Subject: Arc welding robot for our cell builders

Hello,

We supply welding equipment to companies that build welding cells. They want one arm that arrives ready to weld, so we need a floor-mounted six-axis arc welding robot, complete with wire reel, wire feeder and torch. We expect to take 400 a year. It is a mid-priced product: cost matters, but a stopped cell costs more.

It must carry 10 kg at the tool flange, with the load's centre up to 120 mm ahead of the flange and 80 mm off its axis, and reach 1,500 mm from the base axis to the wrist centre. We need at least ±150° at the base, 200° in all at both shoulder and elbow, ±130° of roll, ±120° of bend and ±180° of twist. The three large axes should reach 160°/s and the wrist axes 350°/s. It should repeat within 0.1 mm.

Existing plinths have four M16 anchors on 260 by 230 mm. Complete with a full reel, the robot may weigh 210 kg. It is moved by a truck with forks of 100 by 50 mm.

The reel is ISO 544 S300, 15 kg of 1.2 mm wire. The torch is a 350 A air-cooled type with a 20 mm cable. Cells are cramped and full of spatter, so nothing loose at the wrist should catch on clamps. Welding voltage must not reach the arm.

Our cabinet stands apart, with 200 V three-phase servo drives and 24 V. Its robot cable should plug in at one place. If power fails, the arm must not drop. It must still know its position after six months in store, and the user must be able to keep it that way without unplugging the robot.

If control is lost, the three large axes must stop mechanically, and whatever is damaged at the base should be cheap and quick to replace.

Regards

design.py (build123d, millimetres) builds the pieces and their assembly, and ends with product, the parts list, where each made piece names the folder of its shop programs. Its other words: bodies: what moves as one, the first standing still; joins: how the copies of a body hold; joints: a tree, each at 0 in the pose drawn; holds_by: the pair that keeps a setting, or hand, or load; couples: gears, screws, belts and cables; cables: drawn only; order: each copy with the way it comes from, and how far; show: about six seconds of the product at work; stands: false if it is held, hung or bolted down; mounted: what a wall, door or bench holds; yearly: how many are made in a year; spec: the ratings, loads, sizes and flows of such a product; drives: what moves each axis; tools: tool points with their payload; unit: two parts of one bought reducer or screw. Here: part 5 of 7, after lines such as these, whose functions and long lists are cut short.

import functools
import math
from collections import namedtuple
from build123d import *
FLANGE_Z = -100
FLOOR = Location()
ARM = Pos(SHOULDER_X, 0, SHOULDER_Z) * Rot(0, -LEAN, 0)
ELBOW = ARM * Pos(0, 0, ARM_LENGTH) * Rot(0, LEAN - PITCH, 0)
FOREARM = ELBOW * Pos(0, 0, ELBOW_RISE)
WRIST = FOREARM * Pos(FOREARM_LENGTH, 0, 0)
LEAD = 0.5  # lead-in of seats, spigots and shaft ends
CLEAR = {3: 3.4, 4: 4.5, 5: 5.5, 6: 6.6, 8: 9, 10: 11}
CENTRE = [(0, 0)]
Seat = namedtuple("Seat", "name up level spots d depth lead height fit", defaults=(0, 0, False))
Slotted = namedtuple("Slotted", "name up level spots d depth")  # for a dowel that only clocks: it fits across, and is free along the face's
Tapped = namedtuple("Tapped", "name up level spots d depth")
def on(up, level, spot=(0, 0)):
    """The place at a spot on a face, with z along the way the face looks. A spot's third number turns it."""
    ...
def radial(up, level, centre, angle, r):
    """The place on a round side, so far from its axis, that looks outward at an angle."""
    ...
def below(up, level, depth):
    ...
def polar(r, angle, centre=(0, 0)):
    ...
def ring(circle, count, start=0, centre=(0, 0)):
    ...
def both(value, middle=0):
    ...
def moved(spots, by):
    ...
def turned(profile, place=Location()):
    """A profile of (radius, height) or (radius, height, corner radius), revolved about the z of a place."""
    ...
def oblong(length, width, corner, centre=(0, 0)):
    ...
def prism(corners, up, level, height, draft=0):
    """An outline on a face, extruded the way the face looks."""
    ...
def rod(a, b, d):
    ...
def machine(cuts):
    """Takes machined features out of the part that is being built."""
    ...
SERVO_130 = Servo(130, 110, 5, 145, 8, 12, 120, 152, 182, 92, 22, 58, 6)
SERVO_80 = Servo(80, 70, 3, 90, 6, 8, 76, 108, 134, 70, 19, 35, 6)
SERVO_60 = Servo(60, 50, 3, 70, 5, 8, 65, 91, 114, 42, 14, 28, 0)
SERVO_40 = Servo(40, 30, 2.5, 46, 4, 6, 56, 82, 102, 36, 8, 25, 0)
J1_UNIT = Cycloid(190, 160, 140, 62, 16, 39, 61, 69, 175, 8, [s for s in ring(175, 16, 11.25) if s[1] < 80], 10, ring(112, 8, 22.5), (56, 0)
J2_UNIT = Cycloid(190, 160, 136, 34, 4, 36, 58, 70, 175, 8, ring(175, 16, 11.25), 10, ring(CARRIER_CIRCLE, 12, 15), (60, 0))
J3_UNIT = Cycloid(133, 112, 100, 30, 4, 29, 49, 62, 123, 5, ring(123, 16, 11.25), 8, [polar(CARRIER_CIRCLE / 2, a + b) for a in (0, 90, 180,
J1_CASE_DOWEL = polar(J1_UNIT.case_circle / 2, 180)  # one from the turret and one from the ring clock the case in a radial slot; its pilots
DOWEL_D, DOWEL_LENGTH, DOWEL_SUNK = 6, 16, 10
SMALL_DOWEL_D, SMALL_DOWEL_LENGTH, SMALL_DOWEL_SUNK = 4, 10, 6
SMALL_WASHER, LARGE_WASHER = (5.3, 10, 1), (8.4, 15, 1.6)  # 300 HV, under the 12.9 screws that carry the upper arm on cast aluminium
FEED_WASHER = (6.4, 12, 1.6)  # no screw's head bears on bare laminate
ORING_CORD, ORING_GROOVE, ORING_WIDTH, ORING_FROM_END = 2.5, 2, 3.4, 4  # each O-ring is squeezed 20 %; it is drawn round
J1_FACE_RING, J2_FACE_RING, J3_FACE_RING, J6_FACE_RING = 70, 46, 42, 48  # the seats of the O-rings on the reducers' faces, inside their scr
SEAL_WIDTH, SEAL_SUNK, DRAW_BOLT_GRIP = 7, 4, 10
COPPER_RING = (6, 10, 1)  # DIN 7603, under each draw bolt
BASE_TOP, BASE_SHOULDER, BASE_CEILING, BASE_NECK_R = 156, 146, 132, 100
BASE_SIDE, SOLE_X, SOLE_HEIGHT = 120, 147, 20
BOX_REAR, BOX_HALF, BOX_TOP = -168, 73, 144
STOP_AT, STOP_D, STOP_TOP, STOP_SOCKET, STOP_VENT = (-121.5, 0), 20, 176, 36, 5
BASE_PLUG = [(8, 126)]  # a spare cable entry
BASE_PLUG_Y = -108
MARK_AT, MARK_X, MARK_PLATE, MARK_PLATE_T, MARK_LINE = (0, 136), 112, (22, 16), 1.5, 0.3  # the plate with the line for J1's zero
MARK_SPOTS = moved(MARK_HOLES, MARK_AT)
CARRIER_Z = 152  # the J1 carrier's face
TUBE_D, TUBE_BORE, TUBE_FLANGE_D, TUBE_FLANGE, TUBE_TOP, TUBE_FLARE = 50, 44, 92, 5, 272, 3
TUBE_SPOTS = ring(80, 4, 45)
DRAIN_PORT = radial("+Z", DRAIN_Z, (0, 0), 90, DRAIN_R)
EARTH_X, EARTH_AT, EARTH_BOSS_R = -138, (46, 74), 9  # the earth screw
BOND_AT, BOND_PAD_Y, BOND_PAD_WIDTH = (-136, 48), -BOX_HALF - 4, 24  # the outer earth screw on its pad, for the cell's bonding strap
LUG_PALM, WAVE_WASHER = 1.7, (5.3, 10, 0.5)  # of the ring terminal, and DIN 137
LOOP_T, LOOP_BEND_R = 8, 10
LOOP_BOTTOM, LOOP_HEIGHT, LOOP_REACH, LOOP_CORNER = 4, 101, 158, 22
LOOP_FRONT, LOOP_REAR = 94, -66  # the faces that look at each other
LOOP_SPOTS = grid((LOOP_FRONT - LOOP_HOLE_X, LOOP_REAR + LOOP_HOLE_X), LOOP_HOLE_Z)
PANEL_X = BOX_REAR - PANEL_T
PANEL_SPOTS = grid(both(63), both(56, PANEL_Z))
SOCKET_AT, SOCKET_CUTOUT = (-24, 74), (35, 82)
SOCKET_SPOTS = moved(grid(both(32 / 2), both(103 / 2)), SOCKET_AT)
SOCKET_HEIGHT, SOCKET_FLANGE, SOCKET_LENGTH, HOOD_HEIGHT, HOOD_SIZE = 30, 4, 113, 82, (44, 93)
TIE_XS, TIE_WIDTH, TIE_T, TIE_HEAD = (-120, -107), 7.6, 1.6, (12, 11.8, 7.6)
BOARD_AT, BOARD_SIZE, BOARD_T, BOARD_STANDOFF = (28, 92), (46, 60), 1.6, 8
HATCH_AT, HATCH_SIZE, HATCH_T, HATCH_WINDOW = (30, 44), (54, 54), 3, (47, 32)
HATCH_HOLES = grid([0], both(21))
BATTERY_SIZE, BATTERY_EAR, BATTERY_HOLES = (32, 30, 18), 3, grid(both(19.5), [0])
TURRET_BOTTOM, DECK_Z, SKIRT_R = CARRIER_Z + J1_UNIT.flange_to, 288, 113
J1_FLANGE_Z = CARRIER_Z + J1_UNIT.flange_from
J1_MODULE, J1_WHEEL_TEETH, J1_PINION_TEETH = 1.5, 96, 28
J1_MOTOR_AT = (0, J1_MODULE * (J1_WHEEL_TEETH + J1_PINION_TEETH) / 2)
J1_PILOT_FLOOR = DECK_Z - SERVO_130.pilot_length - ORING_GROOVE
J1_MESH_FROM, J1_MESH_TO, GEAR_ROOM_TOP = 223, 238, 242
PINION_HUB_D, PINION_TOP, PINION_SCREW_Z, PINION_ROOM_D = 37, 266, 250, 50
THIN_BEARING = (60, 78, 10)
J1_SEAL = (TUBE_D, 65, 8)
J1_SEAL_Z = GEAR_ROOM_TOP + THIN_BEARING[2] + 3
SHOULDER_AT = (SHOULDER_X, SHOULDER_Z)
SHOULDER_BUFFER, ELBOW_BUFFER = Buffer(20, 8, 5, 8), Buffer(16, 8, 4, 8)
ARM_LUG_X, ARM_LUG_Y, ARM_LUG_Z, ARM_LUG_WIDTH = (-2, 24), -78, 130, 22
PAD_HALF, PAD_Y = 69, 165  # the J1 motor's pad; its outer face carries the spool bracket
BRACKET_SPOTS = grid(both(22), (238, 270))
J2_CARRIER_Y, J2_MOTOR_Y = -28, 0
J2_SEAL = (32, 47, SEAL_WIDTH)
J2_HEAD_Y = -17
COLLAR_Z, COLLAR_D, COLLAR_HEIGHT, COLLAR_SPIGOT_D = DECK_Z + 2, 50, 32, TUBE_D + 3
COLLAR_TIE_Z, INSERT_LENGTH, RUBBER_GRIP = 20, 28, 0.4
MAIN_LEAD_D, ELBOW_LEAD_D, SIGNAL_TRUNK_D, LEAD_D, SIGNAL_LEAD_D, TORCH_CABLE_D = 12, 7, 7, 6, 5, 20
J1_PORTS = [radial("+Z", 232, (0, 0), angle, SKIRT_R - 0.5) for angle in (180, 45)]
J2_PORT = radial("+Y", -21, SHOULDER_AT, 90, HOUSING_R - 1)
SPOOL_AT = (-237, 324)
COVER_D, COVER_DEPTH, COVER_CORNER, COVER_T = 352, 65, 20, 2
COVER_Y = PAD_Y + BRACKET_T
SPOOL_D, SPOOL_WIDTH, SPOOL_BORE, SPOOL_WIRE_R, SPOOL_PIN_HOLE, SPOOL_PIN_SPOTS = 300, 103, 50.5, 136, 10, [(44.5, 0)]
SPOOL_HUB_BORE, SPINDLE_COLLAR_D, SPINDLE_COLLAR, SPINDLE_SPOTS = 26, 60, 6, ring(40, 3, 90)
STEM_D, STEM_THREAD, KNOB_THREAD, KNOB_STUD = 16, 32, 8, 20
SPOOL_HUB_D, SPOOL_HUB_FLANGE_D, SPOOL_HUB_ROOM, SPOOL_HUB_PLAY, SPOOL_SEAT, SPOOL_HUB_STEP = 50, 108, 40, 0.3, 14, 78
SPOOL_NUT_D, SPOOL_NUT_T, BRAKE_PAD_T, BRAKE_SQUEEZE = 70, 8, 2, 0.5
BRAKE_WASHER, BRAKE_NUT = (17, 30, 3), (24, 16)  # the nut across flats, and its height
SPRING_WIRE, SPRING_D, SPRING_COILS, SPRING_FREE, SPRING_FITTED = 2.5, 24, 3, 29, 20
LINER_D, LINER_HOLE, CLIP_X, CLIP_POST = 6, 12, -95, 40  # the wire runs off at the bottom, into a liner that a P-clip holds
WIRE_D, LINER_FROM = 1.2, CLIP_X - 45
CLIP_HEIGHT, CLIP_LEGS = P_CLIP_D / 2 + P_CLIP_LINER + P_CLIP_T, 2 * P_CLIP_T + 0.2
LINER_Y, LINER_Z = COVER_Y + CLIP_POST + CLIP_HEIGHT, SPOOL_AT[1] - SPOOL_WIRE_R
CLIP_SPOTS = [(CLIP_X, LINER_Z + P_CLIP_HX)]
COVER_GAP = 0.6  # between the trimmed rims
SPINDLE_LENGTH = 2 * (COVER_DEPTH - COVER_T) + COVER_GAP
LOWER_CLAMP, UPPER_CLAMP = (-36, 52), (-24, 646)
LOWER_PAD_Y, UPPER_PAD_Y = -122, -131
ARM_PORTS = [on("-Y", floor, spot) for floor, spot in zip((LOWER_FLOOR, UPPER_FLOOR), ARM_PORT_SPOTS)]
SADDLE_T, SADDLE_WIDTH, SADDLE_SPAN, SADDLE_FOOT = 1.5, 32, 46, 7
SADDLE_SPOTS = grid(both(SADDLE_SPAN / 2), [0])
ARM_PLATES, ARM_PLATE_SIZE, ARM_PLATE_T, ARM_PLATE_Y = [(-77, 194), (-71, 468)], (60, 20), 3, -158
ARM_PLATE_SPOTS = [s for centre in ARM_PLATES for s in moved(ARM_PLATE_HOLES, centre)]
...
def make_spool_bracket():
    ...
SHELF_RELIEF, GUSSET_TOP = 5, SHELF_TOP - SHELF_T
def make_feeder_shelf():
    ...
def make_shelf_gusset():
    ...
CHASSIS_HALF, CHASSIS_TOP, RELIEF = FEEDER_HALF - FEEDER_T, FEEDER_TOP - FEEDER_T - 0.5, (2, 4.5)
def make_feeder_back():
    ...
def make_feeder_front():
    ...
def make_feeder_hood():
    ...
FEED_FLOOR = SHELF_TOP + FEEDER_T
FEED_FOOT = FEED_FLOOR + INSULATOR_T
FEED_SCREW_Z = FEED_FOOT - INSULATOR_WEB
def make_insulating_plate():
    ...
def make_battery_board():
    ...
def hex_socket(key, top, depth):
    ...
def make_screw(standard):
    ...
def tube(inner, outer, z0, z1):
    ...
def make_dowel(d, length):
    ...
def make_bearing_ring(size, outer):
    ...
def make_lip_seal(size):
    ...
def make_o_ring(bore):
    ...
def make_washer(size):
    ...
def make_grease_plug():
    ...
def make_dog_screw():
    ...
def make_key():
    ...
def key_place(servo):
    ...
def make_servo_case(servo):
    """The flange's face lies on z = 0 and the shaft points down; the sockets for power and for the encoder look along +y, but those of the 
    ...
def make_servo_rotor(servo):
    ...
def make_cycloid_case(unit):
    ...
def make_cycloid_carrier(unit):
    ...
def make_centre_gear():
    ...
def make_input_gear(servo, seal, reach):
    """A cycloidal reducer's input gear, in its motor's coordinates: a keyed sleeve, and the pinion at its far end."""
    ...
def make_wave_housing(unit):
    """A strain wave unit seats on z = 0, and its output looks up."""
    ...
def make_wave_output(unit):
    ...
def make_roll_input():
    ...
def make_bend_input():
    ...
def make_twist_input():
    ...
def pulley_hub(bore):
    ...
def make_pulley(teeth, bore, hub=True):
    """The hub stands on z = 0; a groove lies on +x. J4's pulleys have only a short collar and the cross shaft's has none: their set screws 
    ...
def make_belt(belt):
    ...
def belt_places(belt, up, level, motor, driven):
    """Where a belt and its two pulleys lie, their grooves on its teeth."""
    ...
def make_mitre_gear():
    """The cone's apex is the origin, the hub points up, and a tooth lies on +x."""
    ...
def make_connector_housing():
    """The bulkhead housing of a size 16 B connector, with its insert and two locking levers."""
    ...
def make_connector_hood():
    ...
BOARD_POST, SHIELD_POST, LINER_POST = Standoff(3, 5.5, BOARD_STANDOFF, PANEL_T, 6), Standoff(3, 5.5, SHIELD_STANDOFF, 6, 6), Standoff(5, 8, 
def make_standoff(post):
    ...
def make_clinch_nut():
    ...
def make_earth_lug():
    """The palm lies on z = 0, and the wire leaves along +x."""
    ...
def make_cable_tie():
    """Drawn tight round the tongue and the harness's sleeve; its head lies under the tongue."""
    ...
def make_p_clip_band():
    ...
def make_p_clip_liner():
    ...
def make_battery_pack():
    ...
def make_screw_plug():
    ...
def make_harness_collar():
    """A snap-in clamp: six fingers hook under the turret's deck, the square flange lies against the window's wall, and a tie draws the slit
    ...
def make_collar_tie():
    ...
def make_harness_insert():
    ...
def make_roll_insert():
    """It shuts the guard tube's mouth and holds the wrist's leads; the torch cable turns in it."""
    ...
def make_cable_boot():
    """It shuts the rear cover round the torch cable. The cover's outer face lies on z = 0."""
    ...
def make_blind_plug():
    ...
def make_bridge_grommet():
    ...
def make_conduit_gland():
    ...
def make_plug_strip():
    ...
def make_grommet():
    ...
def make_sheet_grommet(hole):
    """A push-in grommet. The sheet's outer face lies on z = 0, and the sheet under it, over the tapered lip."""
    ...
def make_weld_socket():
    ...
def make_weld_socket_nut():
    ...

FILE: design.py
def make_buffer(buffer):
    return turned([(0, -buffer.stud), (buffer.thread / 2, -buffer.stud), (buffer.thread / 2, 0), (buffer.d / 2, 0), (buffer.d / 2, buffer.height, 2), (0, buffer.height)])


def make_wire_spool():
    r, wire = SPOOL_D / 2, SPOOL_WIRE_R
    reel = turned([(SPOOL_BORE / 2, 0), (r, 0), (r, 5), (wire, 5), (wire, SPOOL_WIDTH - 5), (r, SPOOL_WIDTH - 5), (r, SPOOL_WIDTH), (SPOOL_BORE / 2, SPOOL_WIDTH)])
    return finished(reel, [Seat("drive pin hole", "-Z", 0, SPOOL_PIN_SPOTS, SPOOL_PIN_HOLE, 20)])


def make_brake_nut():
    flats, height = BRAKE_NUT
    with BuildPart() as nut:
        add([hex_socket(flats, 0.7 * height, 0.7 * height), tube(0, flats - 1, 0.7 * height, height)])
        add(tube(0, STEM_D, 0, height), mode=Mode.SUBTRACT)
    return nut.part


def make_star_knob():
    with BuildPart() as knob:
        add(turned([(0, -KNOB_STUD), (KNOB_THREAD / 2, -KNOB_STUD), (KNOB_THREAD / 2, 0), (12, 0), (12, 12), (25, 16), (25, 30, 5), (0, 30)]))
        add(circle_holes("+Z", 30, ring(58, 6), 18, 20), mode=Mode.SUBTRACT)
    return knob.part


FEED_CUTS = [Tapped("foot threads", "-Z", FEED_FOOT, FEED_SPOTS, 6, 11), Tapped("clamp thread", "+Z", PIN_BOSS_TOP, [PIN_SCREW_AT], 6, 11)]
VALVE_CUTS = [Tapped("foot threads", "-Z", FEED_FLOOR, VALVE_SPOTS, 4, 8)]


def make_feed_drive():
    """Four rolls on a gear plate, with pressure arms, wire guides and a geared motor behind."""
    (y, z), x = OUTLET_AT, FEED_X
    with BuildPart() as drive:
        add(prism(oblong(104, 72, 5, (x, 0)), "+Z", FEED_FOOT, 15))
        add(prism(oblong(116, 134, 8, (x, FEED_FOOT + 78)), "+Y", y + 8, 14))
        add([rod((x + u, y - 8, z + v), (x + u, y + 9, z + v), 30) for u in both(26) for v in both(15.6)])
        add([rod((x + u, y - 4, z + 12), (x + u, y + 9, z + 12), 12) for u in both(50)])
        add([rod((x + u, y, z + 12), (x + u, y, z + 78), 11) for u in both(50)])  # pressure screws
        add([rod((x - 43, y, z), (FEEDER_X[0] + 6, y, z), 18), rod((x + 43, y, z), (OUTLET_X, y, z), TORCH_CABLE_D + 6)])  # wire guides
        add(rod((*PIN_SCREW_AT, z), (*PIN_SCREW_AT, PIN_BOSS_TOP), PIN_BOSS_D))
        add([rod((OUTLET_X - POWER_PIN_LENGTH, y, z), (OUTLET_X, y, z), TORCH_CABLE_D + 0.1), rod((FEEDER_X[0], y, z), (OUTLET_X, y, z), WIRE_D + 0.8)], mode=Mode.SUBTRACT)
        add(rod((x + 12, y + 20, z - 34), (x + 12, CHASSIS_HALF - 6, z - 34), 76))
        machine(FEED_CUTS)
    return drive.part


def make_power_pin():
    """The cable's end lies on z = 0. The wire runs through it; its gas holes and O-rings are left out."""
    r, (floor, width) = TORCH_CABLE_D / 2, POWER_PIN_GROOVE
    near, far = both(width / 2, OUTLET_X - PIN_SCREW_AT[0])
    return turned(chamfered([(2, 0), (r, 0), (r, near), (floor / 2, near), (floor / 2, far), (r, far), (r, POWER_PIN_LENGTH, 1), (2, POWER_PIN_LENGTH)]))


def make_gas_valve():
    with BuildPart() as valve:
        add(prism(oblong(26, 30, 3, VALVE_AT), "+Z", FEED_FLOOR, 22))
        add(rod((*VALVE_AT, FEED_FLOOR + 22), (*VALVE_AT, FEED_FLOOR + 54), 24))
        add(rod(*[(x, VALVE_AT[1], VALVE_PORT_Z) for x in both(VALVE_PORT_REACH, VALVE_AT[0])], 6))  # hose tails
        machine(VALVE_CUTS)
    return valve.part


MOUNT_LENGTH = MOUNT_PROFILE[-1][1]
MOUNT_CUTS = [Tapped("neck screw thread", "+Y", NECK_SCREW[0], [(0, NECK_SCREW[1])], 5, 14)]


def make_torch_mount():
    """The shock sensor and neck holder. It seats on the insulating flange and hangs along +z."""
    pilot, way, back = TORCH_PILOT_R, TORCH_CABLE_D / 2 + 0.5, INSULATOR_END - FLANGE_PILOT
    with BuildPart() as mount:
        add(turned([(way, back), (pilot - LEAD, back), (pilot, back + LEAD), (pilot, INSULATOR_END), *MOUNT_PROFILE, (NECK_D / 2 + 0.02, MOUNT_LENGTH), (NECK_D / 2 + 0.02, NECK_SOCKET - 30), (3, NECK_SOCKET - 30), (3, MOUNT_SOCKET), (way, MOUNT_SOCKET)]))
        add(circle_holes("+Z", 100, MOUNT_SPOTS, 9.5, 100 - MOUNT_FLANGE) + circle_holes("+Z", MOUNT_FLANGE, MOUNT_SPOTS, CLEAR[5], MOUNT_FLANGE - INSULATOR_END), mode=Mode.SUBTRACT)
        add([Rot(0, 0, 60 * k) * Solid.make_box(10, 9, 26, Plane((39, -4.5, 23))) for k in range(6)], mode=Mode.SUBTRACT)
        add([radial("+Z", MOUNT_BAND[1], (0, 0), 120 * k, MOUNT_BAND[0]) * hex_socket(3, 0, 2.5) for k in range(3)], mode=Mode.SUBTRACT)
        machine([Slotted("dowel slot", "-Z", INSULATOR_END, [(*s, MOUNT_DOWEL_ANGLE) for s in MOUNT_DOWEL], SMALL_DOWEL_D, 6), *MOUNT_CUTS])
    return mount.part


NECK_TIP = Pos(0, 0, NECK_KNEE) * Rot(0, -NECK_ANGLE, 0)


def make_torch_neck():
    with BuildPart() as neck:
        with BuildLine(Plane.XZ):
            FilletPolyline((0, NECK_SOCKET - 30), (0, NECK_KNEE), polar(NOZZLE_FROM + 30, 90 + NECK_ANGLE, (0, NECK_KNEE)), radius=NECK_BEND_R)
        with BuildSketch(Plane.XY.offset(NECK_SOCKET - 30)):
            Circle(NECK_D / 2)
            Circle(3, mode=Mode.SUBTRACT)
        sweep()
        add(NECK_TIP * turned([(3, NOZZLE_FROM + 29), (5, NOZZLE_FROM + 29), (5, NOZZLE_TO - 30), (3, NOZZLE_TO - 28), (2.5, NOZZLE_TO - 1), (0.7, NOZZLE_TO - 1), (0.7, NOZZLE_TO - 30), (3, NOZZLE_TO - 34)]))  # tip holder and contact tip
        add([NECK_TIP * rod((*polar(2, 60 * k), DIFFUSER_AT), (*polar(6, 60 * k), DIFFUSER_AT), DIFFUSER_HOLE) for k in range(6)], mode=Mode.SUBTRACT)
    return neck.part


def make_gas_nozzle():
    r, bore = NOZZLE_D / 2, NECK_D / 2
    return turned([(bore, NOZZLE_FROM), (r, NOZZLE_FROM + 2), (r, NOZZLE_FROM + 12), (r - 0.5, NOZZLE_FROM + 14), (r - 0.5, NOZZLE_TO - 52), (r, NOZZLE_TO - 50), (r, NOZZLE_TO - 32), (r - 2, NOZZLE_TO - 24), (r - 2, NOZZLE_TO), (r - 3.3, NOZZLE_TO), (r - 3.3, NOZZLE_TO - 26), (bore, NOZZLE_TO - 34)])


# ======== Where the drives lie ========
J1_AXIS, J2_AXIS, J3_AXIS = Pos(0, 0, CARRIER_Z), on("-Y", J2_CARRIER_Y, SHOULDER_AT), ELBOW * on("-Y", J3_CARRIER_Y)
J2_CASE, J3_CASE = ARM * on("-Y", J2_CARRIER_Y), ARM * on("-Y", J3_CARRIER_Y, ELBOW_AT)
J4_AXIS, J5_AXIS, J6_AXIS = FOREARM * on("+X", BARREL_FRONT), WRIST * on("+Y", -LEG_FLOOR), WRIST * on("-Z", J6_SEAT_Z)
J1_MOTOR, J2_MOTOR, J3_MOTOR = on("+Z", DECK_Z, (*J1_MOTOR_AT, 90)), on("+Y", J2_MOTOR_Y, SHOULDER_AT), ELBOW * on("+Y", J3_MOTOR_Y, (0, 0, 180))
J4_MOTOR, J5_MOTOR, J6_MOTOR = FOREARM * on("+X", BARREL_REAR, (*J4_MOTOR_AT, 90)), FOREARM * on("+Y", -LEG_FLOOR, (*J5_MOTOR_AT, -90)), FOREARM * on("-Y", LEG_FLOOR, (*J6_MOTOR_AT, -90))
J1_PINION = Pos(*J1_MOTOR_AT) * Rot(0, 0, 180 / J1_PINION_TEETH)
J1_ROTOR = J1_PINION * Pos(0, 0, DECK_Z)
J2_REACH, J3_REACH = J2_MOTOR_Y - J2_CARRIER_Y + J2_UNIT.length - 2, J3_MOTOR_Y - J3_CARRIER_Y + J3_UNIT.length - 2
J4_LOOP, J4_DRIVER, J4_DRIVEN = (FOREARM * place for place in belt_places(J4_BELT, "-X", J4_PULLEY_X, J4_MOTOR_AT, (0, 0)))
J5_LOOP, J5_DRIVER, J5_DRIVEN = (FOREARM * place for place in belt_places(J5_BELT, "-Y", -WRIST_PULLEY_Y, J5_MOTOR_AT, BEND_AT))
J6_LOOP, J6_DRIVER, J6_DRIVEN = (FOREARM * place for place in belt_places(J6_BELT, "+Y", WRIST_PULLEY_Y, J6_MOTOR_AT, BEND_AT))
PULLEY_TO_SHAFT = Pos(0, 0, LEG_FLOOR - WRIST_PULLEY_Y) * Rot(180, 0, 0)  # the shaft's flat lies under the set screw
CROSS_SHAFT = J6_DRIVEN * Pos(0, 0, -WRIST_PULLEY_Y)
CROSS_WAY = (WRIST.inverse() * CROSS_SHAFT).x_axis.direction
PINION_TURN = 180 / MITRE_TEETH - math.degrees(math.atan2(CROSS_WAY.Z, CROSS_WAY.X))
PINION_SHAFT = WRIST * Pos(0, PINION_Y) * Rot(0, 0, PINION_TURN)
TWIST_GEAR = WRIST * Rot(0, 0, 90 + (180 - (PINION_TURN + 90) * J6_PINION_TEETH) / J6_WHEEL_TEETH)
MITRE_GEARS = [CROSS_SHAFT * Pos(0, 0, PINION_Y), PINION_SHAFT * Rot(180, 0, 0)]
ROLL_LINE, TORCH = FOREARM * on("+X", 0), WRIST * on("-Z", FLANGE_Z)
SPOOL_LINE = on("+Y", COVER_Y + COVER_T, SPOOL_AT)
MOTOR_PLATES = [FOREARM * on("-Y", -LEG_FLOOR, J5_MOTOR_AT), FOREARM * on("+Y", LEG_FLOOR, (*J6_MOTOR_AT, 180))]
SADDLES = [ARM * on("-Y", LOWER_PAD_Y, LOWER_CLAMP), ARM * on("-Y", UPPER_PAD_Y, UPPER_CLAMP)]
SHAFT_BEARINGS = [WRIST * on("+Y", y) for y in (INNER_BEARING_Y, OUTER_BEARING_Y)] + [WRIST * on("+Z", PINION_COLLAR_Z + k * SHAFT_BEARING[2], (0, PINION_Y)) for k in range(2)]
CENTRE_BEARING, ROLL_BEARING, FORK_BEARING = on("+Z", GEAR_ROOM_TOP), FOREARM * on("+X", REAR_PLATE_X), WRIST * on("+Y", LEG_BEARING_Y)
DRIVE_LINE = J4_DRIVEN * Pos(0, 0, J4_PULLEY_X) * Rot(180, 0, 0)  # the drive tube's hole lies under the set screw
SHIELD_X = REAR_PLATE_X - SHIELD_STANDOFF
WELD_SOCKET = FEEDER * on("-X", FEEDER_X[0], WELD_SOCKET_AT)
EARTHS = [on("-X", EARTH_X, (*EARTH_AT, -90)), ARM * on("-Y", ARM_EARTH_Y, (*ARM_EARTH_AT, 120))]
LINER_CLIP = on("+Y", COVER_Y + CLIP_POST, (CLIP_X, LINER_Z, 90))
GREASE_PLUGS = [*J1_PORTS, J2_PORT, *[ARM * place for place in ARM_PORTS], ELBOW * J3_PORT, *[WRIST * place for place in SPUR_PORTS + MITRE_PORTS]]
HATCH, POWER_PIN = on("+X", PANEL_X - HATCH_T, HATCH_AT), FEEDER * on("-X", OUTLET_X, OUTLET_AT)
BRIDGE_GROMMETS = [FOREARM * on("-Z", BRIDGE_FLOOR, (x, y, 180 * (y < 0))) for x, y in BRIDGE_LEAD_SPOTS]
CLINCH_NUTS = [FEEDER * on(up, below(up, 0, CHASSIS_HALF - FEEDER_T), spot) for up in ("+Y", "-Y") for spot in FEEDER_SCREW_SPOTS]
ELBOW_BUFFERS = [ELBOW * on("-Z", DOWN_STOP_AT[1], (DOWN_STOP_AT[0], BUFFER_Y)), ELBOW * on("-X", UP_STOP_AT[0], (BUFFER_Y, UP_STOP_AT[1]))]
SHOULDER_BUFFERS = [ARM * on(up, x, ARM_BUFFER_SPOTS[0]) for up, x in zip(("-X", "+X"), ARM_LUG_X)]
BLIND_PLUGS = [FOREARM * on(up, x, spot) for up, x in (("+X", BRIDGE_END), ("-X", BRIDGE_START)) for spot in DRIVER_SPOTS]
COPPER_RINGS = [motor * on("-Z", -servo.shaft_length - DRAW_BOLT_GRIP) for motor, servo in ((J2_MOTOR, SERVO_130), (J3_MOTOR, SERVO_80))]
ORing = namedtuple("ORing", "bore place")
O_RINGS = {
    **{f"{joint} case O-ring": ORing(unit.body_d - 2 * ORING_GROOVE, axis * Pos(0, 0, unit.length - ORING_FROM_END)) for joint, unit, axis in (("J1", J1_UNIT, J1_AXIS), ("J2", J2_UNIT, J2_CASE), ("J3", J3_UNIT, J3_CASE))},
    **{f"{joint} face O-ring": ORing(seat - 2 * ORING_CORD, axis * Pos(0, 0, -ORING_GROOVE / 2)) for joint, seat, axis in (("J1", J1_FACE_RING, J1_AXIS), ("J2", J2_FACE_RING, J2_AXIS), ("J3", J3_FACE_RING, J3_AXIS), ("J6", J6_FACE_RING, WRIST * on("+Z", J6_OUTPUT_Z)))},
    "J1 motor O-ring": ORing(SERVO_130.pilot - 2 * ORING_CORD, on("+Z", J1_PILOT_FLOOR + ORING_GROOVE / 2, J1_MOTOR_AT)),
    "Tube O-ring": ORing(TUBE_D, on("+Z", BASE_CEILING + ORING_WIDTH / 2)),
}


def set_screw_spot(pulley, bore):
    return [pulley * on("+X", pulley_hub(bore) / 2, (0, PULLEY_HUB / 2))]


def at(frame, up, level, spots):
    return [frame * on(up, level, spot) for spot in spots]


# Each set of screws: its standard, and where each head bears. All are class 12.9 (button heads 10.9), set with medium threadlocker
SCREWS = {
    "Cable tube screw": ("ISO4762 M5x16", at(FLOOR, "-Z", TUBE_FOOT, TUBE_SPOTS)),
    "J1 carrier screw": ("ISO4762 M10x35", at(FLOOR, "-Z", BASE_CEILING, J1_UNIT.carrier_spots)),
    "Zero plate screw": ("ISO7380 M3x6", at(FLOOR, "+X", MARK_X + MARK_PLATE_T, MARK_SPOTS)),
    "Near loop screw": ("ISO7380 M10x20", at(FLOOR, "-Y", -BASE_SIDE - LOOP_T, LOOP_SPOTS)),
    "Far loop screw": ("ISO7380 M10x20", at(FLOOR, "+Y", BASE_SIDE + LOOP_T, LOOP_SPOTS)),
    "Earth screw": ("ISO4762 M5x10", at(EARTHS[0], "+Z", LUG_PALM + WAVE_WASHER[2], CENTRE)),
    "Bonding screw": ("ISO7380 M5x8", at(FLOOR, "-Y", BOND_PAD_Y, [BOND_AT])),
    "Arm earth screw": ("ISO4762 M5x10", at(EARTHS[1], "+Z", LUG_PALM + WAVE_WASHER[2], CENTRE)),
    "Elbow stop screw": ("ISO4762 M8x25", at(ARM, "+Y", ELBOW_STOP_SEAT, ELBOW_STOP_SPOTS)),
    "Connector plate screw": ("ISO4762 M5x12", at(FLOOR, "-X", PANEL_X, PANEL_SPOTS)),
    "Connector screw": ("ISO4762 M4x8", at(FLOOR, "-X", PANEL_X - SOCKET_FLANGE, SOCKET_SPOTS)),
    "Board screw": ("ISO7380 M3x6", at(FLOOR, "+X", BOX_REAR + BOARD_STANDOFF + BOARD_T, BOARD_SPOTS)),
    "Battery screw": ("ISO7380 M3x6", at(HATCH, "+Z", HATCH_T + BATTERY_EAR, BATTERY_HOLES)),
    "Hatch screw": ("ISO7380 M4x8", at(HATCH, "-Z", 0, HATCH_HOLES)),
    "J1 case screw": ("ISO4762 M8x60", at(FLOOR, "-Z", RING_SEAT, J1_UNIT.case_spots)),
    "J1 motor screw": ("ISO4762 M8x25", at(J1_MOTOR, "+Z", SERVO_130.flange, ring(SERVO_130.circle, 4, 45))),
    "Pinion set screw": ("ISO4026 M5x5", at(J1_PINION, "+X", PINION_HUB_D / 2, [(0, PINION_SCREW_Z)])),
    "J2 carrier screw": ("ISO4762 M10x30", at(FLOOR, "+Y", J2_HEAD_Y, moved(J2_UNIT.carrier_spots, SHOULDER_AT))),
    "J2 motor screw": ("ISO4762 M8x25", at(J2_MOTOR, "+Z", SERVO_130.flange, ring(SERVO_130.circle, 4, 45))),
    "J2 draw bolt": ("ISO4762 M6x20", at(COPPER_RINGS[0], "+Z", COPPER_RING[2], CENTRE)),
    "Spool bracket screw": ("ISO4762 M8x20", at(FLOOR, "+Y", COVER_Y, BRACKET_SPOTS)),
    "Spindle screw": ("ISO10642 M5x16", at(FLOOR, "-Y", PAD_Y, SPINDLE_SCREW_SPOTS)),
    "Drive pin screw": ("ISO4762 M5x6", at(SPOOL_LINE, "+Z", SPOOL_SEAT, SPOOL_PIN_SPOTS)),  # its head is the reel's drive pin
    "Collar set screw": ("ISO4026 M4x10", at(SPOOL_LINE, "+X", SPOOL_HUB_D / 2 + 10, SPOOL_COLLAR_SPOTS)),
    "Clip screw": ("ISO7380 M5x8", at(FLOOR, "+Y", COVER_Y + CLIP_POST + CLIP_LEGS, CLIP_SPOTS)),
    "J2 case screw": ("ISO4762 M8x35", at(J2_CASE, "-Z", J2_UNIT.flange_from, J2_UNIT.case_spots)),
    "J3 case screw": ("ISO4762 M5x30", at(J3_CASE, "-Z", J3_UNIT.flange_from, J3_UNIT.case_spots)),

    "Arm plate screw": ("ISO7380 M4x8", at(ARM, "-Y", ARM_PLATE_Y - ARM_PLATE_T, ARM_PLATE_SPOTS)),
    "Saddle screw": ("ISO4762 M4x8", [place for saddle in SADDLES for place in at(saddle, "+Z", SADDLE_T, SADDLE_SPOTS)]),
    "J3 carrier screw": ("ISO4762 M8x35", at(ELBOW, "+Y", J3_HEAD_Y + LARGE_WASHER[2], J3_UNIT.carrier_spots)),
    "J3 motor screw": ("ISO4762 M6x20", at(J3_MOTOR, "+Z", SERVO_80.flange, J3_MOTOR_SPOTS)),
    "J3 draw bolt": ("ISO4762 M6x20", at(COPPER_RINGS[1], "+Z", COPPER_RING[2], CENTRE)),
    "Motor cap screw": ("ISO4762 M4x12", at(ELBOW, "+Y", ELBOW_HUB_FAR + CAP_FLANGE, CAP_SPOTS)),
    "Lid screw": ("ISO4762 M4x10", at(ELBOW, "-Y", LID_SEAT, JUNCTION_SPOTS)),
    "J4 case screw": ("ISO4762 M6x35", at(FOREARM, "+X", ROLL_POCKET_X, J4_UNIT.case_spots)),
    "Drive tube screw": ("ISO4762 M4x10", at(DRIVE_LINE, "-Z", DRIVE_HEAD_X, J4_INPUT_SPOTS)),
    "J4 motor screw": ("ISO7380 M5x20", at(FOREARM, "-X", REAR_PLATE_X, J4_MOTOR_SPOTS)),
    "J4 pulley set screw": ("ISO4026 M4x16", at(J4_DRIVER, "+X", SERVO_60.shaft / 2 - SHAFT_FLAT + 16, [(0, PULLEY_MIDDLE)])),
    "Rear plate screw": ("ISO4762 M5x20", at(FOREARM, "-X", REAR_PLATE_SEAT, REAR_PLATE_SPOTS)),
    "Lead guard screw": ("ISO7380 M4x8", at(FOREARM, "+X", BARREL_REAR + LEAD_GUARD_T, LEAD_GUARD_SPOTS)),
    "Shield screw": ("ISO7380 M3x6", at(FOREARM, "-X", SHIELD_X - SHIELD_T, SHIELD_SPOTS)),
    "Plug strip screw": ("ISO7380 M3x6", at(ELBOW, "+Y", JUNCTION_Y + STRIP_EAR, STRIP_SPOTS)),
    "Rear cover screw": ("ISO4762 M5x25", at(FOREARM, "-X", REAR_COVER_SEAT, REAR_SPOTS)),
    "Gusset screw": ("ISO4762 M8x16", at(ELBOW, "-X", SHELF_PAD_X - GUSSET_T, GUSSET_SPOTS)),
    "Feed drive screw": ("ISO4762 M6x20", at(FEEDER, "-Z", FEED_SCREW_Z - FEED_WASHER[2], FEED_SPOTS)),
    "Insulating plate screw": ("ISO4762 M6x16", at(FEEDER, "-Z", GUSSET_TOP, INSULATOR_SPOTS)),
    "Gas valve screw": ("ISO4762 M4x10", at(FEEDER, "-Z", GUSSET_TOP, VALVE_SPOTS)),
    "Power pin screw": (f"ISO4026 M6x{POWER_PIN_SCREW}", at(FEEDER, "+Z", OUTLET_AT[1] + POWER_PIN_GROOVE[0] / 2 + POWER_PIN_SCREW, [PIN_SCREW_AT])),
    "Near hood screw": ("ISO7380 M3x6", at(FEEDER, "-Y", -FEEDER_HALF, FEEDER_SCREW_SPOTS)),
    "Far hood screw": ("ISO7380 M3x6", at(FEEDER, "+Y", FEEDER_HALF, FEEDER_SCREW_SPOTS)),
    "J4 output screw": ("ISO4762 M5x25", at(FOREARM, "+X", GUARD_FRONT + SMALL_WASHER[2], J4_UNIT.output_spots)),
    "J5 case screw": ("ISO4762 M4x12", at(J5_AXIS, "-Z", J5_UNIT.flange, J5_UNIT.case_spots)),
    "J5 motor screw": ("ISO7380 M4x8", at(MOTOR_PLATES[0], "+Z", MOTOR_PLATE_T, MOTOR_PLATE_HOLES)),
    "J6 motor screw": ("ISO7380 M4x8", at(MOTOR_PLATES[1], "+Z", MOTOR_PLATE_T, MOTOR_PLATE_HOLES)),
    "J5 plate screw": ("ISO4762 M4x10", at(MOTOR_PLATES[0], "+Z", MOTOR_PLATE_T, MOTOR_PLATE_SLOTS)),
    "J6 plate screw": ("ISO4762 M4x10", at(MOTOR_PLATES[1], "+Z", MOTOR_PLATE_T, MOTOR_PLATE_SLOTS)),
    "J5 pulley set screw": ("ISO4026 M4x5", set_screw_spot(J5_DRIVER, SERVO_40.shaft)),
    "J6 pulley set screw": ("ISO4026 M4x5", set_screw_spot(J6_DRIVER, SERVO_40.shaft)),
    "J5 input set screw": ("ISO4026 M4x5", set_screw_spot(J5_DRIVEN, SERVO_40.shaft)),
    "Cross shaft set screw": ("ISO4026 M4x8", at(J6_DRIVEN, "+X", SHAFT_BEARING[0] / 2 - SHAFT_FLAT + 8, [(0, PULLEY_MIDDLE)])),
    "Near cover screw": ("ISO4762 M4x16", at(FOREARM, "-Y", -COVER_SCREW_Y, COVER_SPOTS)),
    "Far cover screw": ("ISO4762 M4x16", at(FOREARM, "+Y", COVER_SCREW_Y, COVER_SPOTS)),
    "J5 output screw": ("ISO4762 M5x16", at(WRIST, "+Y", CHEEK_IN, J5_UNIT.output_spots)),
    "Bearing seat screw": ("ISO4762 M4x16", at(WRIST, "+Y", SEAT_SCREW_Y, SEAT_SPOTS)),
    "Keeper screw": ("ISO7380 M3x6", at(WRIST, "+Y", GEAR_CHEEK_OUT, KEEPER_SPOTS)),
    "J6 case screw": ("ISO4762 M3x12", at(J6_AXIS, "+Z", J6_UNIT.flange, J6_UNIT.case_spots)),
    "Tool flange screw": ("ISO4762 M4x12", at(WRIST, "-Z", FLANGE_SCREW_Z, J6_UNIT.output_spots)),
    "Insulating flange screw": ("ISO4762 M5x16", at(TORCH, "+Z", INSULATOR_SEAT + SMALL_WASHER[2], FLANGE_SPOTS)),
    "Torch screw": ("ISO4762 M5x20", at(TORCH, "+Z", MOUNT_FLANGE, MOUNT_SPOTS)),
    "Neck set screw": ("ISO4026 M5x12", at(TORCH, "+Y", NECK_D / 2 + 12, [(0, NECK_SCREW[1])])),
}
DOWELS = [axis * Pos(*unit.dowel, -DOWEL_SUNK) for axis, unit in ((J1_AXIS, J1_UNIT), (J2_AXIS, J2_UNIT), (J3_AXIS, J3_UNIT))]
DOWELS += at(ARM, "+Y", HUB_END - DOWEL_SUNK, [ELBOW_STOP_AT]) + at(FOREARM, "-X", BARREL_REAR + DOWEL_SUNK, REAR_DOWEL_SPOTS)
DOWELS += [on("-Z", TURRET_BOTTOM + DOWEL_SUNK, J1_CASE_DOWEL), on("+Z", J1_FLANGE_Z - DOWEL_SUNK, J1_CASE_DOWEL)]
SMALL_DOWELS = [axis * Pos(*unit.dowel, unit.output + SMALL_DOWEL_SUNK - SMALL_DOWEL_LENGTH) for axis, unit in ((J4_AXIS, J4_UNIT), (J5_AXIS, J5_UNIT), (J6_AXIS, J6_UNIT))] + at(WRIST, "-Z", FLANGE_Z + SMALL_DOWEL_SUNK, FLANGE_DOWEL)
SMALL_DOWELS += at(TORCH, "+Z", INSULATOR_END - SMALL_DOWEL_SUNK, MOUNT_DOWEL)


def screwed(name):
    standard, places = SCREWS[name]
    return [(place, make_screw(standard)) for place in places]


if __name__ == "__main__":
    left_loop, right_loop, spool_cover, mitre_gear = make_left_fork_loop(), make_right_fork_loop(), make_spool_cover(), make_mitre_gear()
    arm_plate, motor_plate, saddle_clamp, key = make_arm_plate(), make_motor_plate(), make_saddle_clamp(), make_key()
    grease_plug, cable_tie, clinch_nut, earth_lug = make_grease_plug(), make_cable_tie(), make_clinch_nut(), make_earth_lug()
    shoulder_buffer, elbow_buffer, blind_plug, bridge_grommet = make_buffer(SHOULDER_BUFFER), make_buffer(ELBOW_BUFFER), make_blind_plug(), make_bridge_grommet()
    copper_ring, wave_washer, small_washer, large_washer, feed_washer, brake_washer = (make_washer(size) for size in (COPPER_RING, WAVE_WASHER, SMALL_WASHER, LARGE_WASHER, FEED_WASHER, BRAKE_WASHER))
    dowel, small_dowel, cross_pin = make_dowel(DOWEL_D, DOWEL_LENGTH), make_dowel(SMALL_DOWEL_D, SMALL_DOWEL_LENGTH), make_dowel(PIN_D, MITRE_HUB_D)
    large_rotor, small_rotor = make_servo_rotor(SERVO_130), make_servo_rotor(SERVO_40)
    large_pulley = make_pulley(J5_BELT.driven, SERVO_40.shaft)
    assembly = Compound(children=[
        FLOOR * make_base(),  # Base-1
        FLOOR * make_cable_tube(),  # Cable tube-1
        Pos(*STOP_AT) * make_stop_pin(),  # Stop pin-1
        on("+X", MARK_X, MARK_AT) * make_zero_plate(),  # Zero plate-1
        DRAIN_PORT * grease_plug,  # Drain plug-1
        on("-Y", BASE_PLUG_Y, BASE_PLUG[0]) * make_screw_plug(),  # Screw plug-1
        Pos(LOOP_FRONT, -BASE_SIDE, LOOP_BOTTOM) * left_loop,  # Left fork loop-1
        Pos(LOOP_REAR, BASE_SIDE, LOOP_BOTTOM) * Rot(0, 0, 180) * left_loop,  # Left fork loop-2
        Pos(LOOP_REAR, -BASE_SIDE, LOOP_BOTTOM) * right_loop,  # Right fork loop-1
        Pos(LOOP_FRONT, BASE_SIDE, LOOP_BOTTOM) * Rot(0, 0, 180) * right_loop,  # Right fork loop-2
        on("+X", PANEL_X) * make_connector_plate(),  # Connector plate-1
        on("-X", PANEL_X, SOCKET_AT) * make_connector_housing(),  # Connector housing-1
        on("-X", PANEL_X, SOCKET_AT) * make_connector_hood(),  # Connector hood-1
        *[on("+X", BOX_REAR, spot) * make_standoff(BOARD_POST) for spot in BOARD_SPOTS],  # Board standoff
        *[Pos(x, 0, 0) * cable_tie for x in TIE_XS],  # Cable tie
        *[place * earth_lug for place in EARTHS],  # Earth lug
        *[place * Pos(0, 0, LUG_PALM) * wave_washer for place in EARTHS],  # Earth washer
        on("+X", BOX_REAR + BOARD_STANDOFF, BOARD_AT) * make_battery_board(),  # Battery board-1
        HATCH * make_battery_hatch(),  # Battery hatch-1
        HATCH * Pos(0, 0, HATCH_T) * make_battery_pack(),  # Battery pack-1
        J1_AXIS * make_cycloid_carrier(J1_UNIT),  # J1 reducer carrier-1
        J1_AXIS * make_cycloid_case(J1_UNIT),  # J1 reducer case-1
        FLOOR * make_centre_gear(),  # J1 centre gear-1
        O_RINGS["J1 case O-ring"].place * make_o_ring(O_RINGS["J1 case O-ring"].bore),  # J1 case O-ring-1
        O_RINGS["J1 face O-ring"].place * make_o_ring(O_RINGS["J1 face O-ring"].bore),  # J1 face O-ring-1
        O_RINGS["J1 motor O-ring"].place * make_o_ring(O_RINGS["J1 motor O-ring"].bore),  # J1 motor O-ring-1
        O_RINGS["Tube O-ring"].place * make_o_ring(O_RINGS["Tube O-ring"].bore),  # Tube O-ring-1
        CENTRE_BEARING * make_bearing_ring(THIN_BEARING, True),  # Centre bearing outer ring-1
        CENTRE_BEARING * make_bearing_ring(THIN_BEARING, False),  # Centre bearing inner ring-1
        on("-Z", J1_SEAL_Z + J1_SEAL[2]) * make_lip_seal(J1_SEAL),  # J1 seal-1
        FLOOR * make_turret(),  # Turret-1
        FLOOR * make_turret_ring(),  # Turret ring-1
        Pos(0, 0, COLLAR_Z) * make_harness_collar(),  # Harness collar-1
        Pos(0, 0, COLLAR_Z + COLLAR_HEIGHT) * make_harness_insert(),  # Harness insert-1
        Pos(0, 0, COLLAR_Z + COLLAR_TIE_Z) * make_collar_tie(),  # Collar tie-1
        J1_MOTOR * make_servo_case(SERVO_130),  # J1 motor-1
        J1_ROTOR * large_rotor,  # J1 rotor-1
        J1_ROTOR * key_place(SERVO_130) * key,  # Key-1
        J1_PINION * make_turret_pinion(),  # Turret pinion-1
        FLOOR * make_spool_bracket(),  # Spool bracket-1
        on("+Y", COVER_Y, SPOOL_AT) * spool_cover,  # Spool cover-1
        on("-Y", COVER_Y + 2 * COVER_DEPTH + COVER_GAP, (*SPOOL_AT, 120)) * spool_cover,  # Spool cover-2
        SPOOL_LINE * make_spool_spindle(),  # Spool spindle-1
        SPOOL_LINE * make_spool_hub(),  # Spool hub-1
        SPOOL_LINE * Pos(0, 0, SPOOL_SEAT) * make_wire_spool(),  # Wire spool-1
        SPOOL_LINE * Pos(0, 0, SPINDLE_COLLAR) * make_washer((SPOOL_HUB_BORE, SPINDLE_COLLAR_D, BRAKE_PAD_T)),  # Brake pad-1
        *[SPOOL_LINE * Pos(0, 0, z) * brake_washer for z in (SPOOL_HUB_STEP, SPRING_FOOT + SPRING_FITTED)],  # Brake washer
        SPOOL_LINE * Pos(0, 0, SPRING_FOOT) * make_brake_spring(),  # Brake spring-1
        SPOOL_LINE * Pos(0, 0, SPRING_FOOT + SPRING_FITTED + BRAKE_WASHER[2]) * make_brake_nut(),  # Brake nut-1
        SPOOL_LINE * make_spool_collar(),  # Spool collar-1
        SPOOL_LINE * Pos(0, 0, SPINDLE_LENGTH + COVER_T) * make_star_knob(),  # Star knob-1
        on("+Y", COVER_Y, CLIP_SPOTS[0]) * make_standoff(LINER_POST),  # Clip standoff-1
        LINER_CLIP * make_p_clip_band(),  # P-clip band-1
        LINER_CLIP * make_p_clip_liner(),  # P-clip lining-1
        J2_MOTOR * make_servo_case(SERVO_130),  # J2 motor-1
        J2_MOTOR * large_rotor,  # J2 rotor-1
        J2_MOTOR * key_place(SERVO_130) * key,  # Key-2
        J2_MOTOR * make_input_gear(SERVO_130, J2_SEAL, J2_REACH),  # J2 input gear-1
        J2_MOTOR * on("-Z", -SERVO_130.pilot_length - SEAL_SUNK) * make_lip_seal(J2_SEAL),  # J2 seal-1
        J2_AXIS * make_cycloid_carrier(J2_UNIT),  # J2 reducer carrier-1
        J2_CASE * make_cycloid_case(J2_UNIT),  # J2 reducer case-1
        O_RINGS["J2 case O-ring"].place * make_o_ring(O_RINGS["J2 case O-ring"].bore),  # J2 case O-ring-1
        O_RINGS["J2 face O-ring"].place * make_o_ring(O_RINGS["J2 face O-ring"].bore),  # J2 face O-ring-1
        ARM * make_lower_arm(),  # Lower arm-1
        ARM * make_elbow_stop(),  # Elbow stop-1
        *[place * shoulder_buffer for place in SHOULDER_BUFFERS],  # Shoulder buffer
        *[ARM * on("-Y", ARM_PLATE_Y, spot) * arm_plate for spot in ARM_PLATES],  # Arm plate
        *[place * saddle_clamp for place in SADDLES],  # Saddle clamp
        J3_CASE * make_cycloid_case(J3_UNIT),  # J3 reducer case-1
        J3_AXIS * make_cycloid_carrier(J3_UNIT),  # J3 reducer carrier-1
        O_RINGS["J3 case O-ring"].place * make_o_ring(O_RINGS["J3 case O-ring"].bore),  # J3 case O-ring-1
        O_RINGS["J3 face O-ring"].place * make_o_ring(O_RINGS["J3 face O-ring"].bore),  # J3 face O-ring-1
        J3_MOTOR * make_servo_case(SERVO_80),  # J3 motor-1
        J3_MOTOR * make_servo_rotor(SERVO_80),  # J3 rotor-1
        J3_MOTOR * key_place(SERVO_80) * key,  # Key-3
        J3_MOTOR * make_input_gear(SERVO_80, J3_SEAL, J3_REACH),  # J3 input gear-1
        J3_MOTOR * on("-Z", -SERVO_80.pilot_length - SEAL_SUNK) * make_lip_seal(J3_SEAL),  # J3 seal-1
        ELBOW * make_elbow_housing(),  # Elbow housing-1
        ELBOW * on("+Y", 0) * make_motor_cap(),  # Motor cap-1
        ELBOW * make_junction_lid(),  # Junction lid-1
        ELBOW * make_plug_strip(),  # Plug strip-1
        FOREARM * on("+X", REAR_COVER_END, FEEDER_LEAD_AT) * make_grommet(),  # Grommet-1
        ELBOW * on("-Z", GLAND_Z, GLAND_AT) * make_conduit_gland(),  # Conduit gland-1
        *[place * elbow_buffer for place in ELBOW_BUFFERS],  # Buffer
        *[place * large_washer for place in at(ELBOW, "+Y", J3_HEAD_Y, J3_UNIT.carrier_spots)],  # J3 carrier washer
        FEEDER * make_shelf_gusset(),  # Shelf gusset-1
        FEEDER * make_feeder_shelf(),  # Feeder shelf-1
        FEEDER * make_feeder_back(),  # Feeder back-1
        FEEDER * make_feeder_front(),  # Feeder front-1
        FEEDER * make_feeder_hood(),  # Feeder hood-1
        *[place * clinch_nut for place in CLINCH_NUTS],  # Clinch nut
        FEEDER * on("+X", FEEDER_X[1], FEEDER_LEAD_HOLE) * make_sheet_grommet(10),  # Small grommet-1
        FEEDER * on("-X", FEEDER_X[0], OUTLET_AT) * make_sheet_grommet(10),  # Small grommet-2
        FEEDER * on("-X", FEEDER_X[0], GAS_INLET_AT) * make_sheet_grommet(14),  # Gas grommet-1
        FEEDER * on("+X", FEEDER_X[1], OUTLET_AT) * make_sheet_grommet(OUTLET_D),  # Outlet grommet-1
        WELD_SOCKET * make_weld_socket(),  # Welding socket-1
        WELD_SOCKET * on("-Z", -FEEDER_T) * make_weld_socket_nut(),  # Welding socket nut-1
        FEEDER * make_insulating_plate(),  # Insulating plate-1
        *[place * feed_washer for place in at(FEEDER, "-Z", FEED_SCREW_Z, FEED_SPOTS)],  # Feed drive washer
        FEEDER * make_feed_drive(),  # Feed drive-1
        POWER_PIN * make_power_pin(),  # Power pin-1
        FEEDER * make_gas_valve(),  # Gas valve-1
        J4_AXIS * make_wave_housing(J4_UNIT),  # J4 reducer housing-1
        J4_AXIS * make_wave_output(J4_UNIT),  # J4 reducer output-1
        DRIVE_LINE * Pos(0, 0, BARREL_FRONT) * make_roll_input(),  # J4 reducer input-1
        ROLL_LINE * make_roll_ring(),  # Roll ring-1
        DRIVE_LINE * make_drive_tube(),  # Drive tube-1
        ROLL_BEARING * make_bearing_ring(THIN_BEARING, True),  # Roll bearing outer ring-1
        ROLL_BEARING * make_bearing_ring(THIN_BEARING, False),  # Roll bearing inner ring-1
        FOREARM * make_rear_plate(),  # Rear plate-1

        FOREARM * make_lead_guard(),  # Lead guard-1
        FOREARM * on("+X", REAR_COVER_END) * make_cable_boot(),  # Cable boot-1
        ROLL_LINE * make_rear_cover(),  # Rear cover-1
        J4_MOTOR * make_servo_case(SERVO_60),  # J4 motor-1
        J4_DRIVER * PULLEY_TO_SHAFT * make_servo_rotor(SERVO_60),  # J4 rotor-1
        J4_DRIVER * make_pulley(J4_BELT.motor, SERVO_60.shaft),  # J4 motor pulley-1
        J4_DRIVEN * make_pulley(J4_BELT.driven, THIN_BEARING[0]),  # Roll pulley-1
        J4_DRIVEN * on("+X", DRIVE_END_R + DOG_POINT[2] - DOG_POINT[1], (0, PULLEY_MIDDLE)) * make_dog_screw(),  # Roll pulley set screw-1
        J4_LOOP * make_belt(J4_BELT),  # J4 belt-1
        *[place * make_standoff(SHIELD_POST) for place in at(FOREARM, "-X", REAR_PLATE_X, SHIELD_SPOTS)],  # Shield standoff
        FOREARM * on("+X", SHIELD_X - SHIELD_T) * make_pulley_shield(),  # Pulley shield-1
        FOREARM * make_forearm(),  # Forearm-1
        ROLL_LINE * make_guard_tube(),  # Guard tube-1
        FOREARM * on("+X", GUARD_FRONT) * make_roll_insert(),  # Roll insert-1
        *[place * small_washer for place in at(FOREARM, "+X", GUARD_FRONT, J4_UNIT.output_spots)],  # J4 output washer
        *[place * blind_plug for place in BLIND_PLUGS],  # Blind plug
        *[place * bridge_grommet for place in BRIDGE_GROMMETS],  # Bridge grommet
        FOREARM * make_near_belt_cover(),  # Near belt cover-1
        FOREARM * make_far_belt_cover(),  # Far belt cover-1
        *[place * motor_plate for place in MOTOR_PLATES],  # Motor plate
        J5_MOTOR * make_servo_case(SERVO_40),  # J5 motor-1
        J5_DRIVER * PULLEY_TO_SHAFT * small_rotor,  # J5 rotor-1
        J6_MOTOR * make_servo_case(SERVO_40),  # J6 motor-1
        J6_DRIVER * PULLEY_TO_SHAFT * small_rotor,  # J6 rotor-1
        J5_DRIVER * make_pulley(J5_BELT.motor, SERVO_40.shaft),  # Small pulley-1
        J6_DRIVEN * make_pulley(J6_BELT.driven, SHAFT_BEARING[0], hub=False),  # Cross shaft pulley-1
        *[place * large_pulley for place in (J5_DRIVEN, J6_DRIVER)],  # Large pulley
        J5_LOOP * make_belt(J5_BELT),  # J5 belt-1
        J6_LOOP * make_belt(J6_BELT),  # J6 belt-1
        J5_AXIS * make_wave_housing(J5_UNIT),  # J5 reducer housing-1
        J5_AXIS * make_wave_output(J5_UNIT),  # J5 reducer output-1
        J5_DRIVEN * PULLEY_TO_SHAFT * make_bend_input(),  # J5 reducer input-1
        FORK_BEARING * make_bearing_ring(LEG_BEARING, True),  # Fork bearing outer ring-1
        FORK_BEARING * make_bearing_ring(LEG_BEARING, False),  # Fork bearing inner ring-1
        WRIST * make_wrist_body(),  # Wrist body-1
        WRIST * on("+Y", 0) * make_bearing_seat(),  # Bearing seat-1
        *[place * make_bearing_ring(SHAFT_BEARING, True) for place in SHAFT_BEARINGS],  # Shaft bearing outer ring
        *[place * make_bearing_ring(SHAFT_BEARING, False) for place in SHAFT_BEARINGS],  # Shaft bearing inner ring
        CROSS_SHAFT * make_cross_shaft(),  # Cross shaft-1
        WRIST * on("-Y", SEAT_NOSE_END) * make_lip_seal(CROSS_SEAL),  # Cross shaft seal-1
        PINION_SHAFT * make_pinion_shaft(),  # Pinion shaft-1
        *[place * mitre_gear for place in MITRE_GEARS],  # Mitre gear
        *[place * on("+X", -MITRE_HUB_D / 2, (0, MITRE_PIN)) * cross_pin for place in MITRE_GEARS],  # Cross pin
        TWIST_GEAR * make_twist_gear(),  # Twist gear-1
        J6_AXIS * make_wave_housing(J6_UNIT),  # J6 reducer housing-1
        J6_AXIS * make_wave_output(J6_UNIT),  # J6 reducer output-1
        J6_AXIS * make_twist_input(),  # J6 reducer input-1
        WRIST * on("+Z", J6_SEAL_Z) * make_lip_seal(J6_SEAL),  # J6 seal-1
        O_RINGS["J6 face O-ring"].place * make_o_ring(O_RINGS["J6 face O-ring"].bore),  # J6 face O-ring-1
        WRIST * make_tool_flange(),  # Tool flange-1
        WRIST * make_wrist_tube(),  # Wrist tube-1
        TORCH * make_insulating_flange(),  # Insulating flange-1
        *[place * small_washer for place in at(TORCH, "+Z", INSULATOR_SEAT, FLANGE_SPOTS)],  # Insulating flange washer
        TORCH * make_torch_mount(),  # Torch mount-1
        TORCH * make_torch_neck(),  # Torch neck-1
        TORCH * NECK_TIP * make_gas_nozzle(),  # Gas nozzle-1
        *[place * grease_plug for place in GREASE_PLUGS],  # Grease plug
        *[place * copper_ring for place in COPPER_RINGS],  # Copper ring
        *[place * dowel for place in DOWELS],  # Dowel
        *[place * small_dowel for place in SMALL_DOWELS],  # Small dowel
        *[place * screw for place, screw in screwed("Cable tube screw")],  # Cable tube screw
        *[place * screw for place, screw in screwed("J1 carrier screw")],  # J1 carrier screw
        *[place * screw for place, screw in screwed("Zero plate screw")],  # Zero plate screw
        *[place * screw for place, screw in screwed("Near loop screw")],  # Near loop screw
        *[place * screw for place, screw in screwed("Far loop screw")],  # Far loop screw
        *[place * screw for place, screw in screwed("Earth screw")],  # Earth screw
        *[place * screw for place, screw in screwed("Bonding screw")],  # Bonding screw
        *[place * screw for place, screw in screwed("Arm earth screw")],  # Arm earth screw
        *[place * screw for place, screw in screwed("Elbow stop screw")],  # Elbow stop screw
        *[place * screw for place, screw in screwed("Connector plate screw")],  # Connector plate screw
        *[place * screw for place, screw in screwed("Connector screw")],  # Connector screw
        *[place * screw for place, screw in screwed("Board screw")],  # Board screw
        *[place * screw for place, screw in screwed("Battery screw")],  # Battery screw
        *[place * screw for place, screw in screwed("Hatch screw")],  # Hatch screw
        *[place * screw for place, screw in screwed("J1 case screw")],  # J1 case screw
        *[place * screw for place, screw in screwed("J1 motor screw")],  # J1 motor screw
        *[place * screw for place, screw in screwed("Pinion set screw")],  # Pinion set screw
        *[place * screw for place, screw in screwed("J2 carrier screw")],  # J2 carrier screw
        *[place * screw for place, screw in screwed("J2 motor screw")],  # J2 motor screw
        *[place * screw for place, screw in screwed("J2 draw bolt")],  # J2 draw bolt
        *[place * screw for place, screw in screwed("Spool bracket screw")],  # Spool bracket screw
        *[place * screw for place, screw in screwed("Spindle screw")],  # Spindle screw
        *[place * screw for place, screw in screwed("Drive pin screw")],  # Drive pin screw
        *[place * screw for place, screw in screwed("Collar set screw")],  # Collar set screw
        *[place * screw for place, screw in screwed("Clip screw")],  # Clip screw
        *[place * screw for place, screw in screwed("J2 case screw")],  # J2 case screw
        *[place * screw for place, screw in screwed("J3 case screw")],  # J3 case screw
        *[place * screw for place, screw in screwed("Arm plate screw")],  # Arm plate screw
        *[place * screw for place, screw in screwed("Saddle screw")],  # Saddle screw
        *[place * screw for place, screw in screwed("J3 carrier screw")],  # J3 carrier screw
        *[place * screw for place, screw in screwed("J3 motor screw")],  # J3 motor screw
        *[place * screw for place, screw in screwed("J3 draw bolt")],  # J3 draw bolt
        *[place * screw for place, screw in screwed("Motor cap screw")],  # Motor cap screw
        *[place * screw for place, screw in screwed("Lid screw")],  # Lid screw
        *[place * screw for place, screw in screwed("J4 case screw")],  # J4 case screw
        *[place * screw for place, screw in screwed("Drive tube screw")],  # Drive tube screw
        *[place * screw for place, screw in screwed("J4 motor screw")],  # J4 motor screw
        *[place * screw for place, screw in screwed("J4 pulley set screw")],  # J4 pulley set screw
        *[place * screw for place, screw in screwed("Rear plate screw")],  # Rear plate screw
        *[place * screw for place, screw in screwed("Lead guard screw")],  # Lead guard screw
        *[place * screw for place, screw in screwed("Shield screw")],  # Shield screw
        *[place * screw for place, screw in screwed("Plug strip screw")],  # Plug strip screw
        *[place * screw for place, screw in screwed("Rear cover screw")],  # Rear cover screw
        *[place * screw for place, screw in screwed("Gusset screw")],  # Gusset screw
        *[place * screw for place, screw in screwed("Feed drive screw")],  # Feed drive screw
        *[place * screw for place, screw in screwed("Insulating plate screw")],  # Insulating plate screw
        *[place * screw for place, screw in screwed("Gas valve screw")],  # Gas valve screw
        *[place * screw for place, screw in screwed("Power pin screw")],  # Power pin screw
        *[place * screw for place, screw in screwed("Near hood screw")],  # Near hood screw
        *[place * screw for place, screw in screwed("Far hood screw")],  # Far hood screw
        *[place * screw for place, screw in screwed("J4 output screw")],  # J4 output screw
        *[place * screw for place, screw in screwed("J5 case screw")],  # J5 case screw
        *[place * screw for place, screw in screwed("J5 motor screw")],  # J5 motor screw
        *[place * screw for place, screw in screwed("J6 motor screw")],  # J6 motor screw
        *[place * screw for place, screw in screwed("J5 plate screw")],  # J5 plate screw
        *[place * screw for place, screw in screwed("J6 plate screw")],  # J6 plate screw
        *[place * screw for place, screw in screwed("J5 pulley set screw")],  # J5 pulley set screw
        *[place * screw for place, screw in screwed("J6 pulley set screw")],  # J6 pulley set screw
        *[place * screw for place, screw in screwed("J5 input set screw")],  # J5 input set screw
        *[place * screw for place, screw in screwed("Cross shaft set screw")],  # Cross shaft set screw
        *[place * screw for place, screw in screwed("Near cover screw")],  # Near cover screw
        *[place * screw for place, screw in screwed("Far cover screw")],  # Far cover screw
        *[place * screw for place, screw in screwed("J5 output screw")],  # J5 output screw
        *[place * screw for place, screw in screwed("Bearing seat screw")],  # Bearing seat screw
        *[place * screw for place, screw in screwed("Keeper screw")],  # Keeper screw
        *[place * screw for place, screw in screwed("J6 case screw")],  # J6 case screw
        *[place * screw for place, screw in screwed("Tool flange screw")],  # Tool flange screw
        *[place * screw for place, screw in screwed("Insulating flange screw")],  # Insulating flange screw
        *[place * screw for place, screw in screwed("Torch screw")],  # Torch screw
        *[place * screw for place, screw in screwed("Neck set screw")],  # Neck set screw
    ])


# ======== The product ========
WHITE, GREY, BLACK = "#f2f2f4 paint", "#7f8c9b paint", "#27272a paint"
IRON, CAST_ALLOY, BAR_ALLOY = "ductile iron", "aluminium A356", "aluminium 6061-T6"  # the foundry treats A356 to T6 before it is machined; that step is left out
MILD, TOUGH, GEAR_STEEL = "mild steel S235", "steel C45", "alloy steel 42CrMo4"
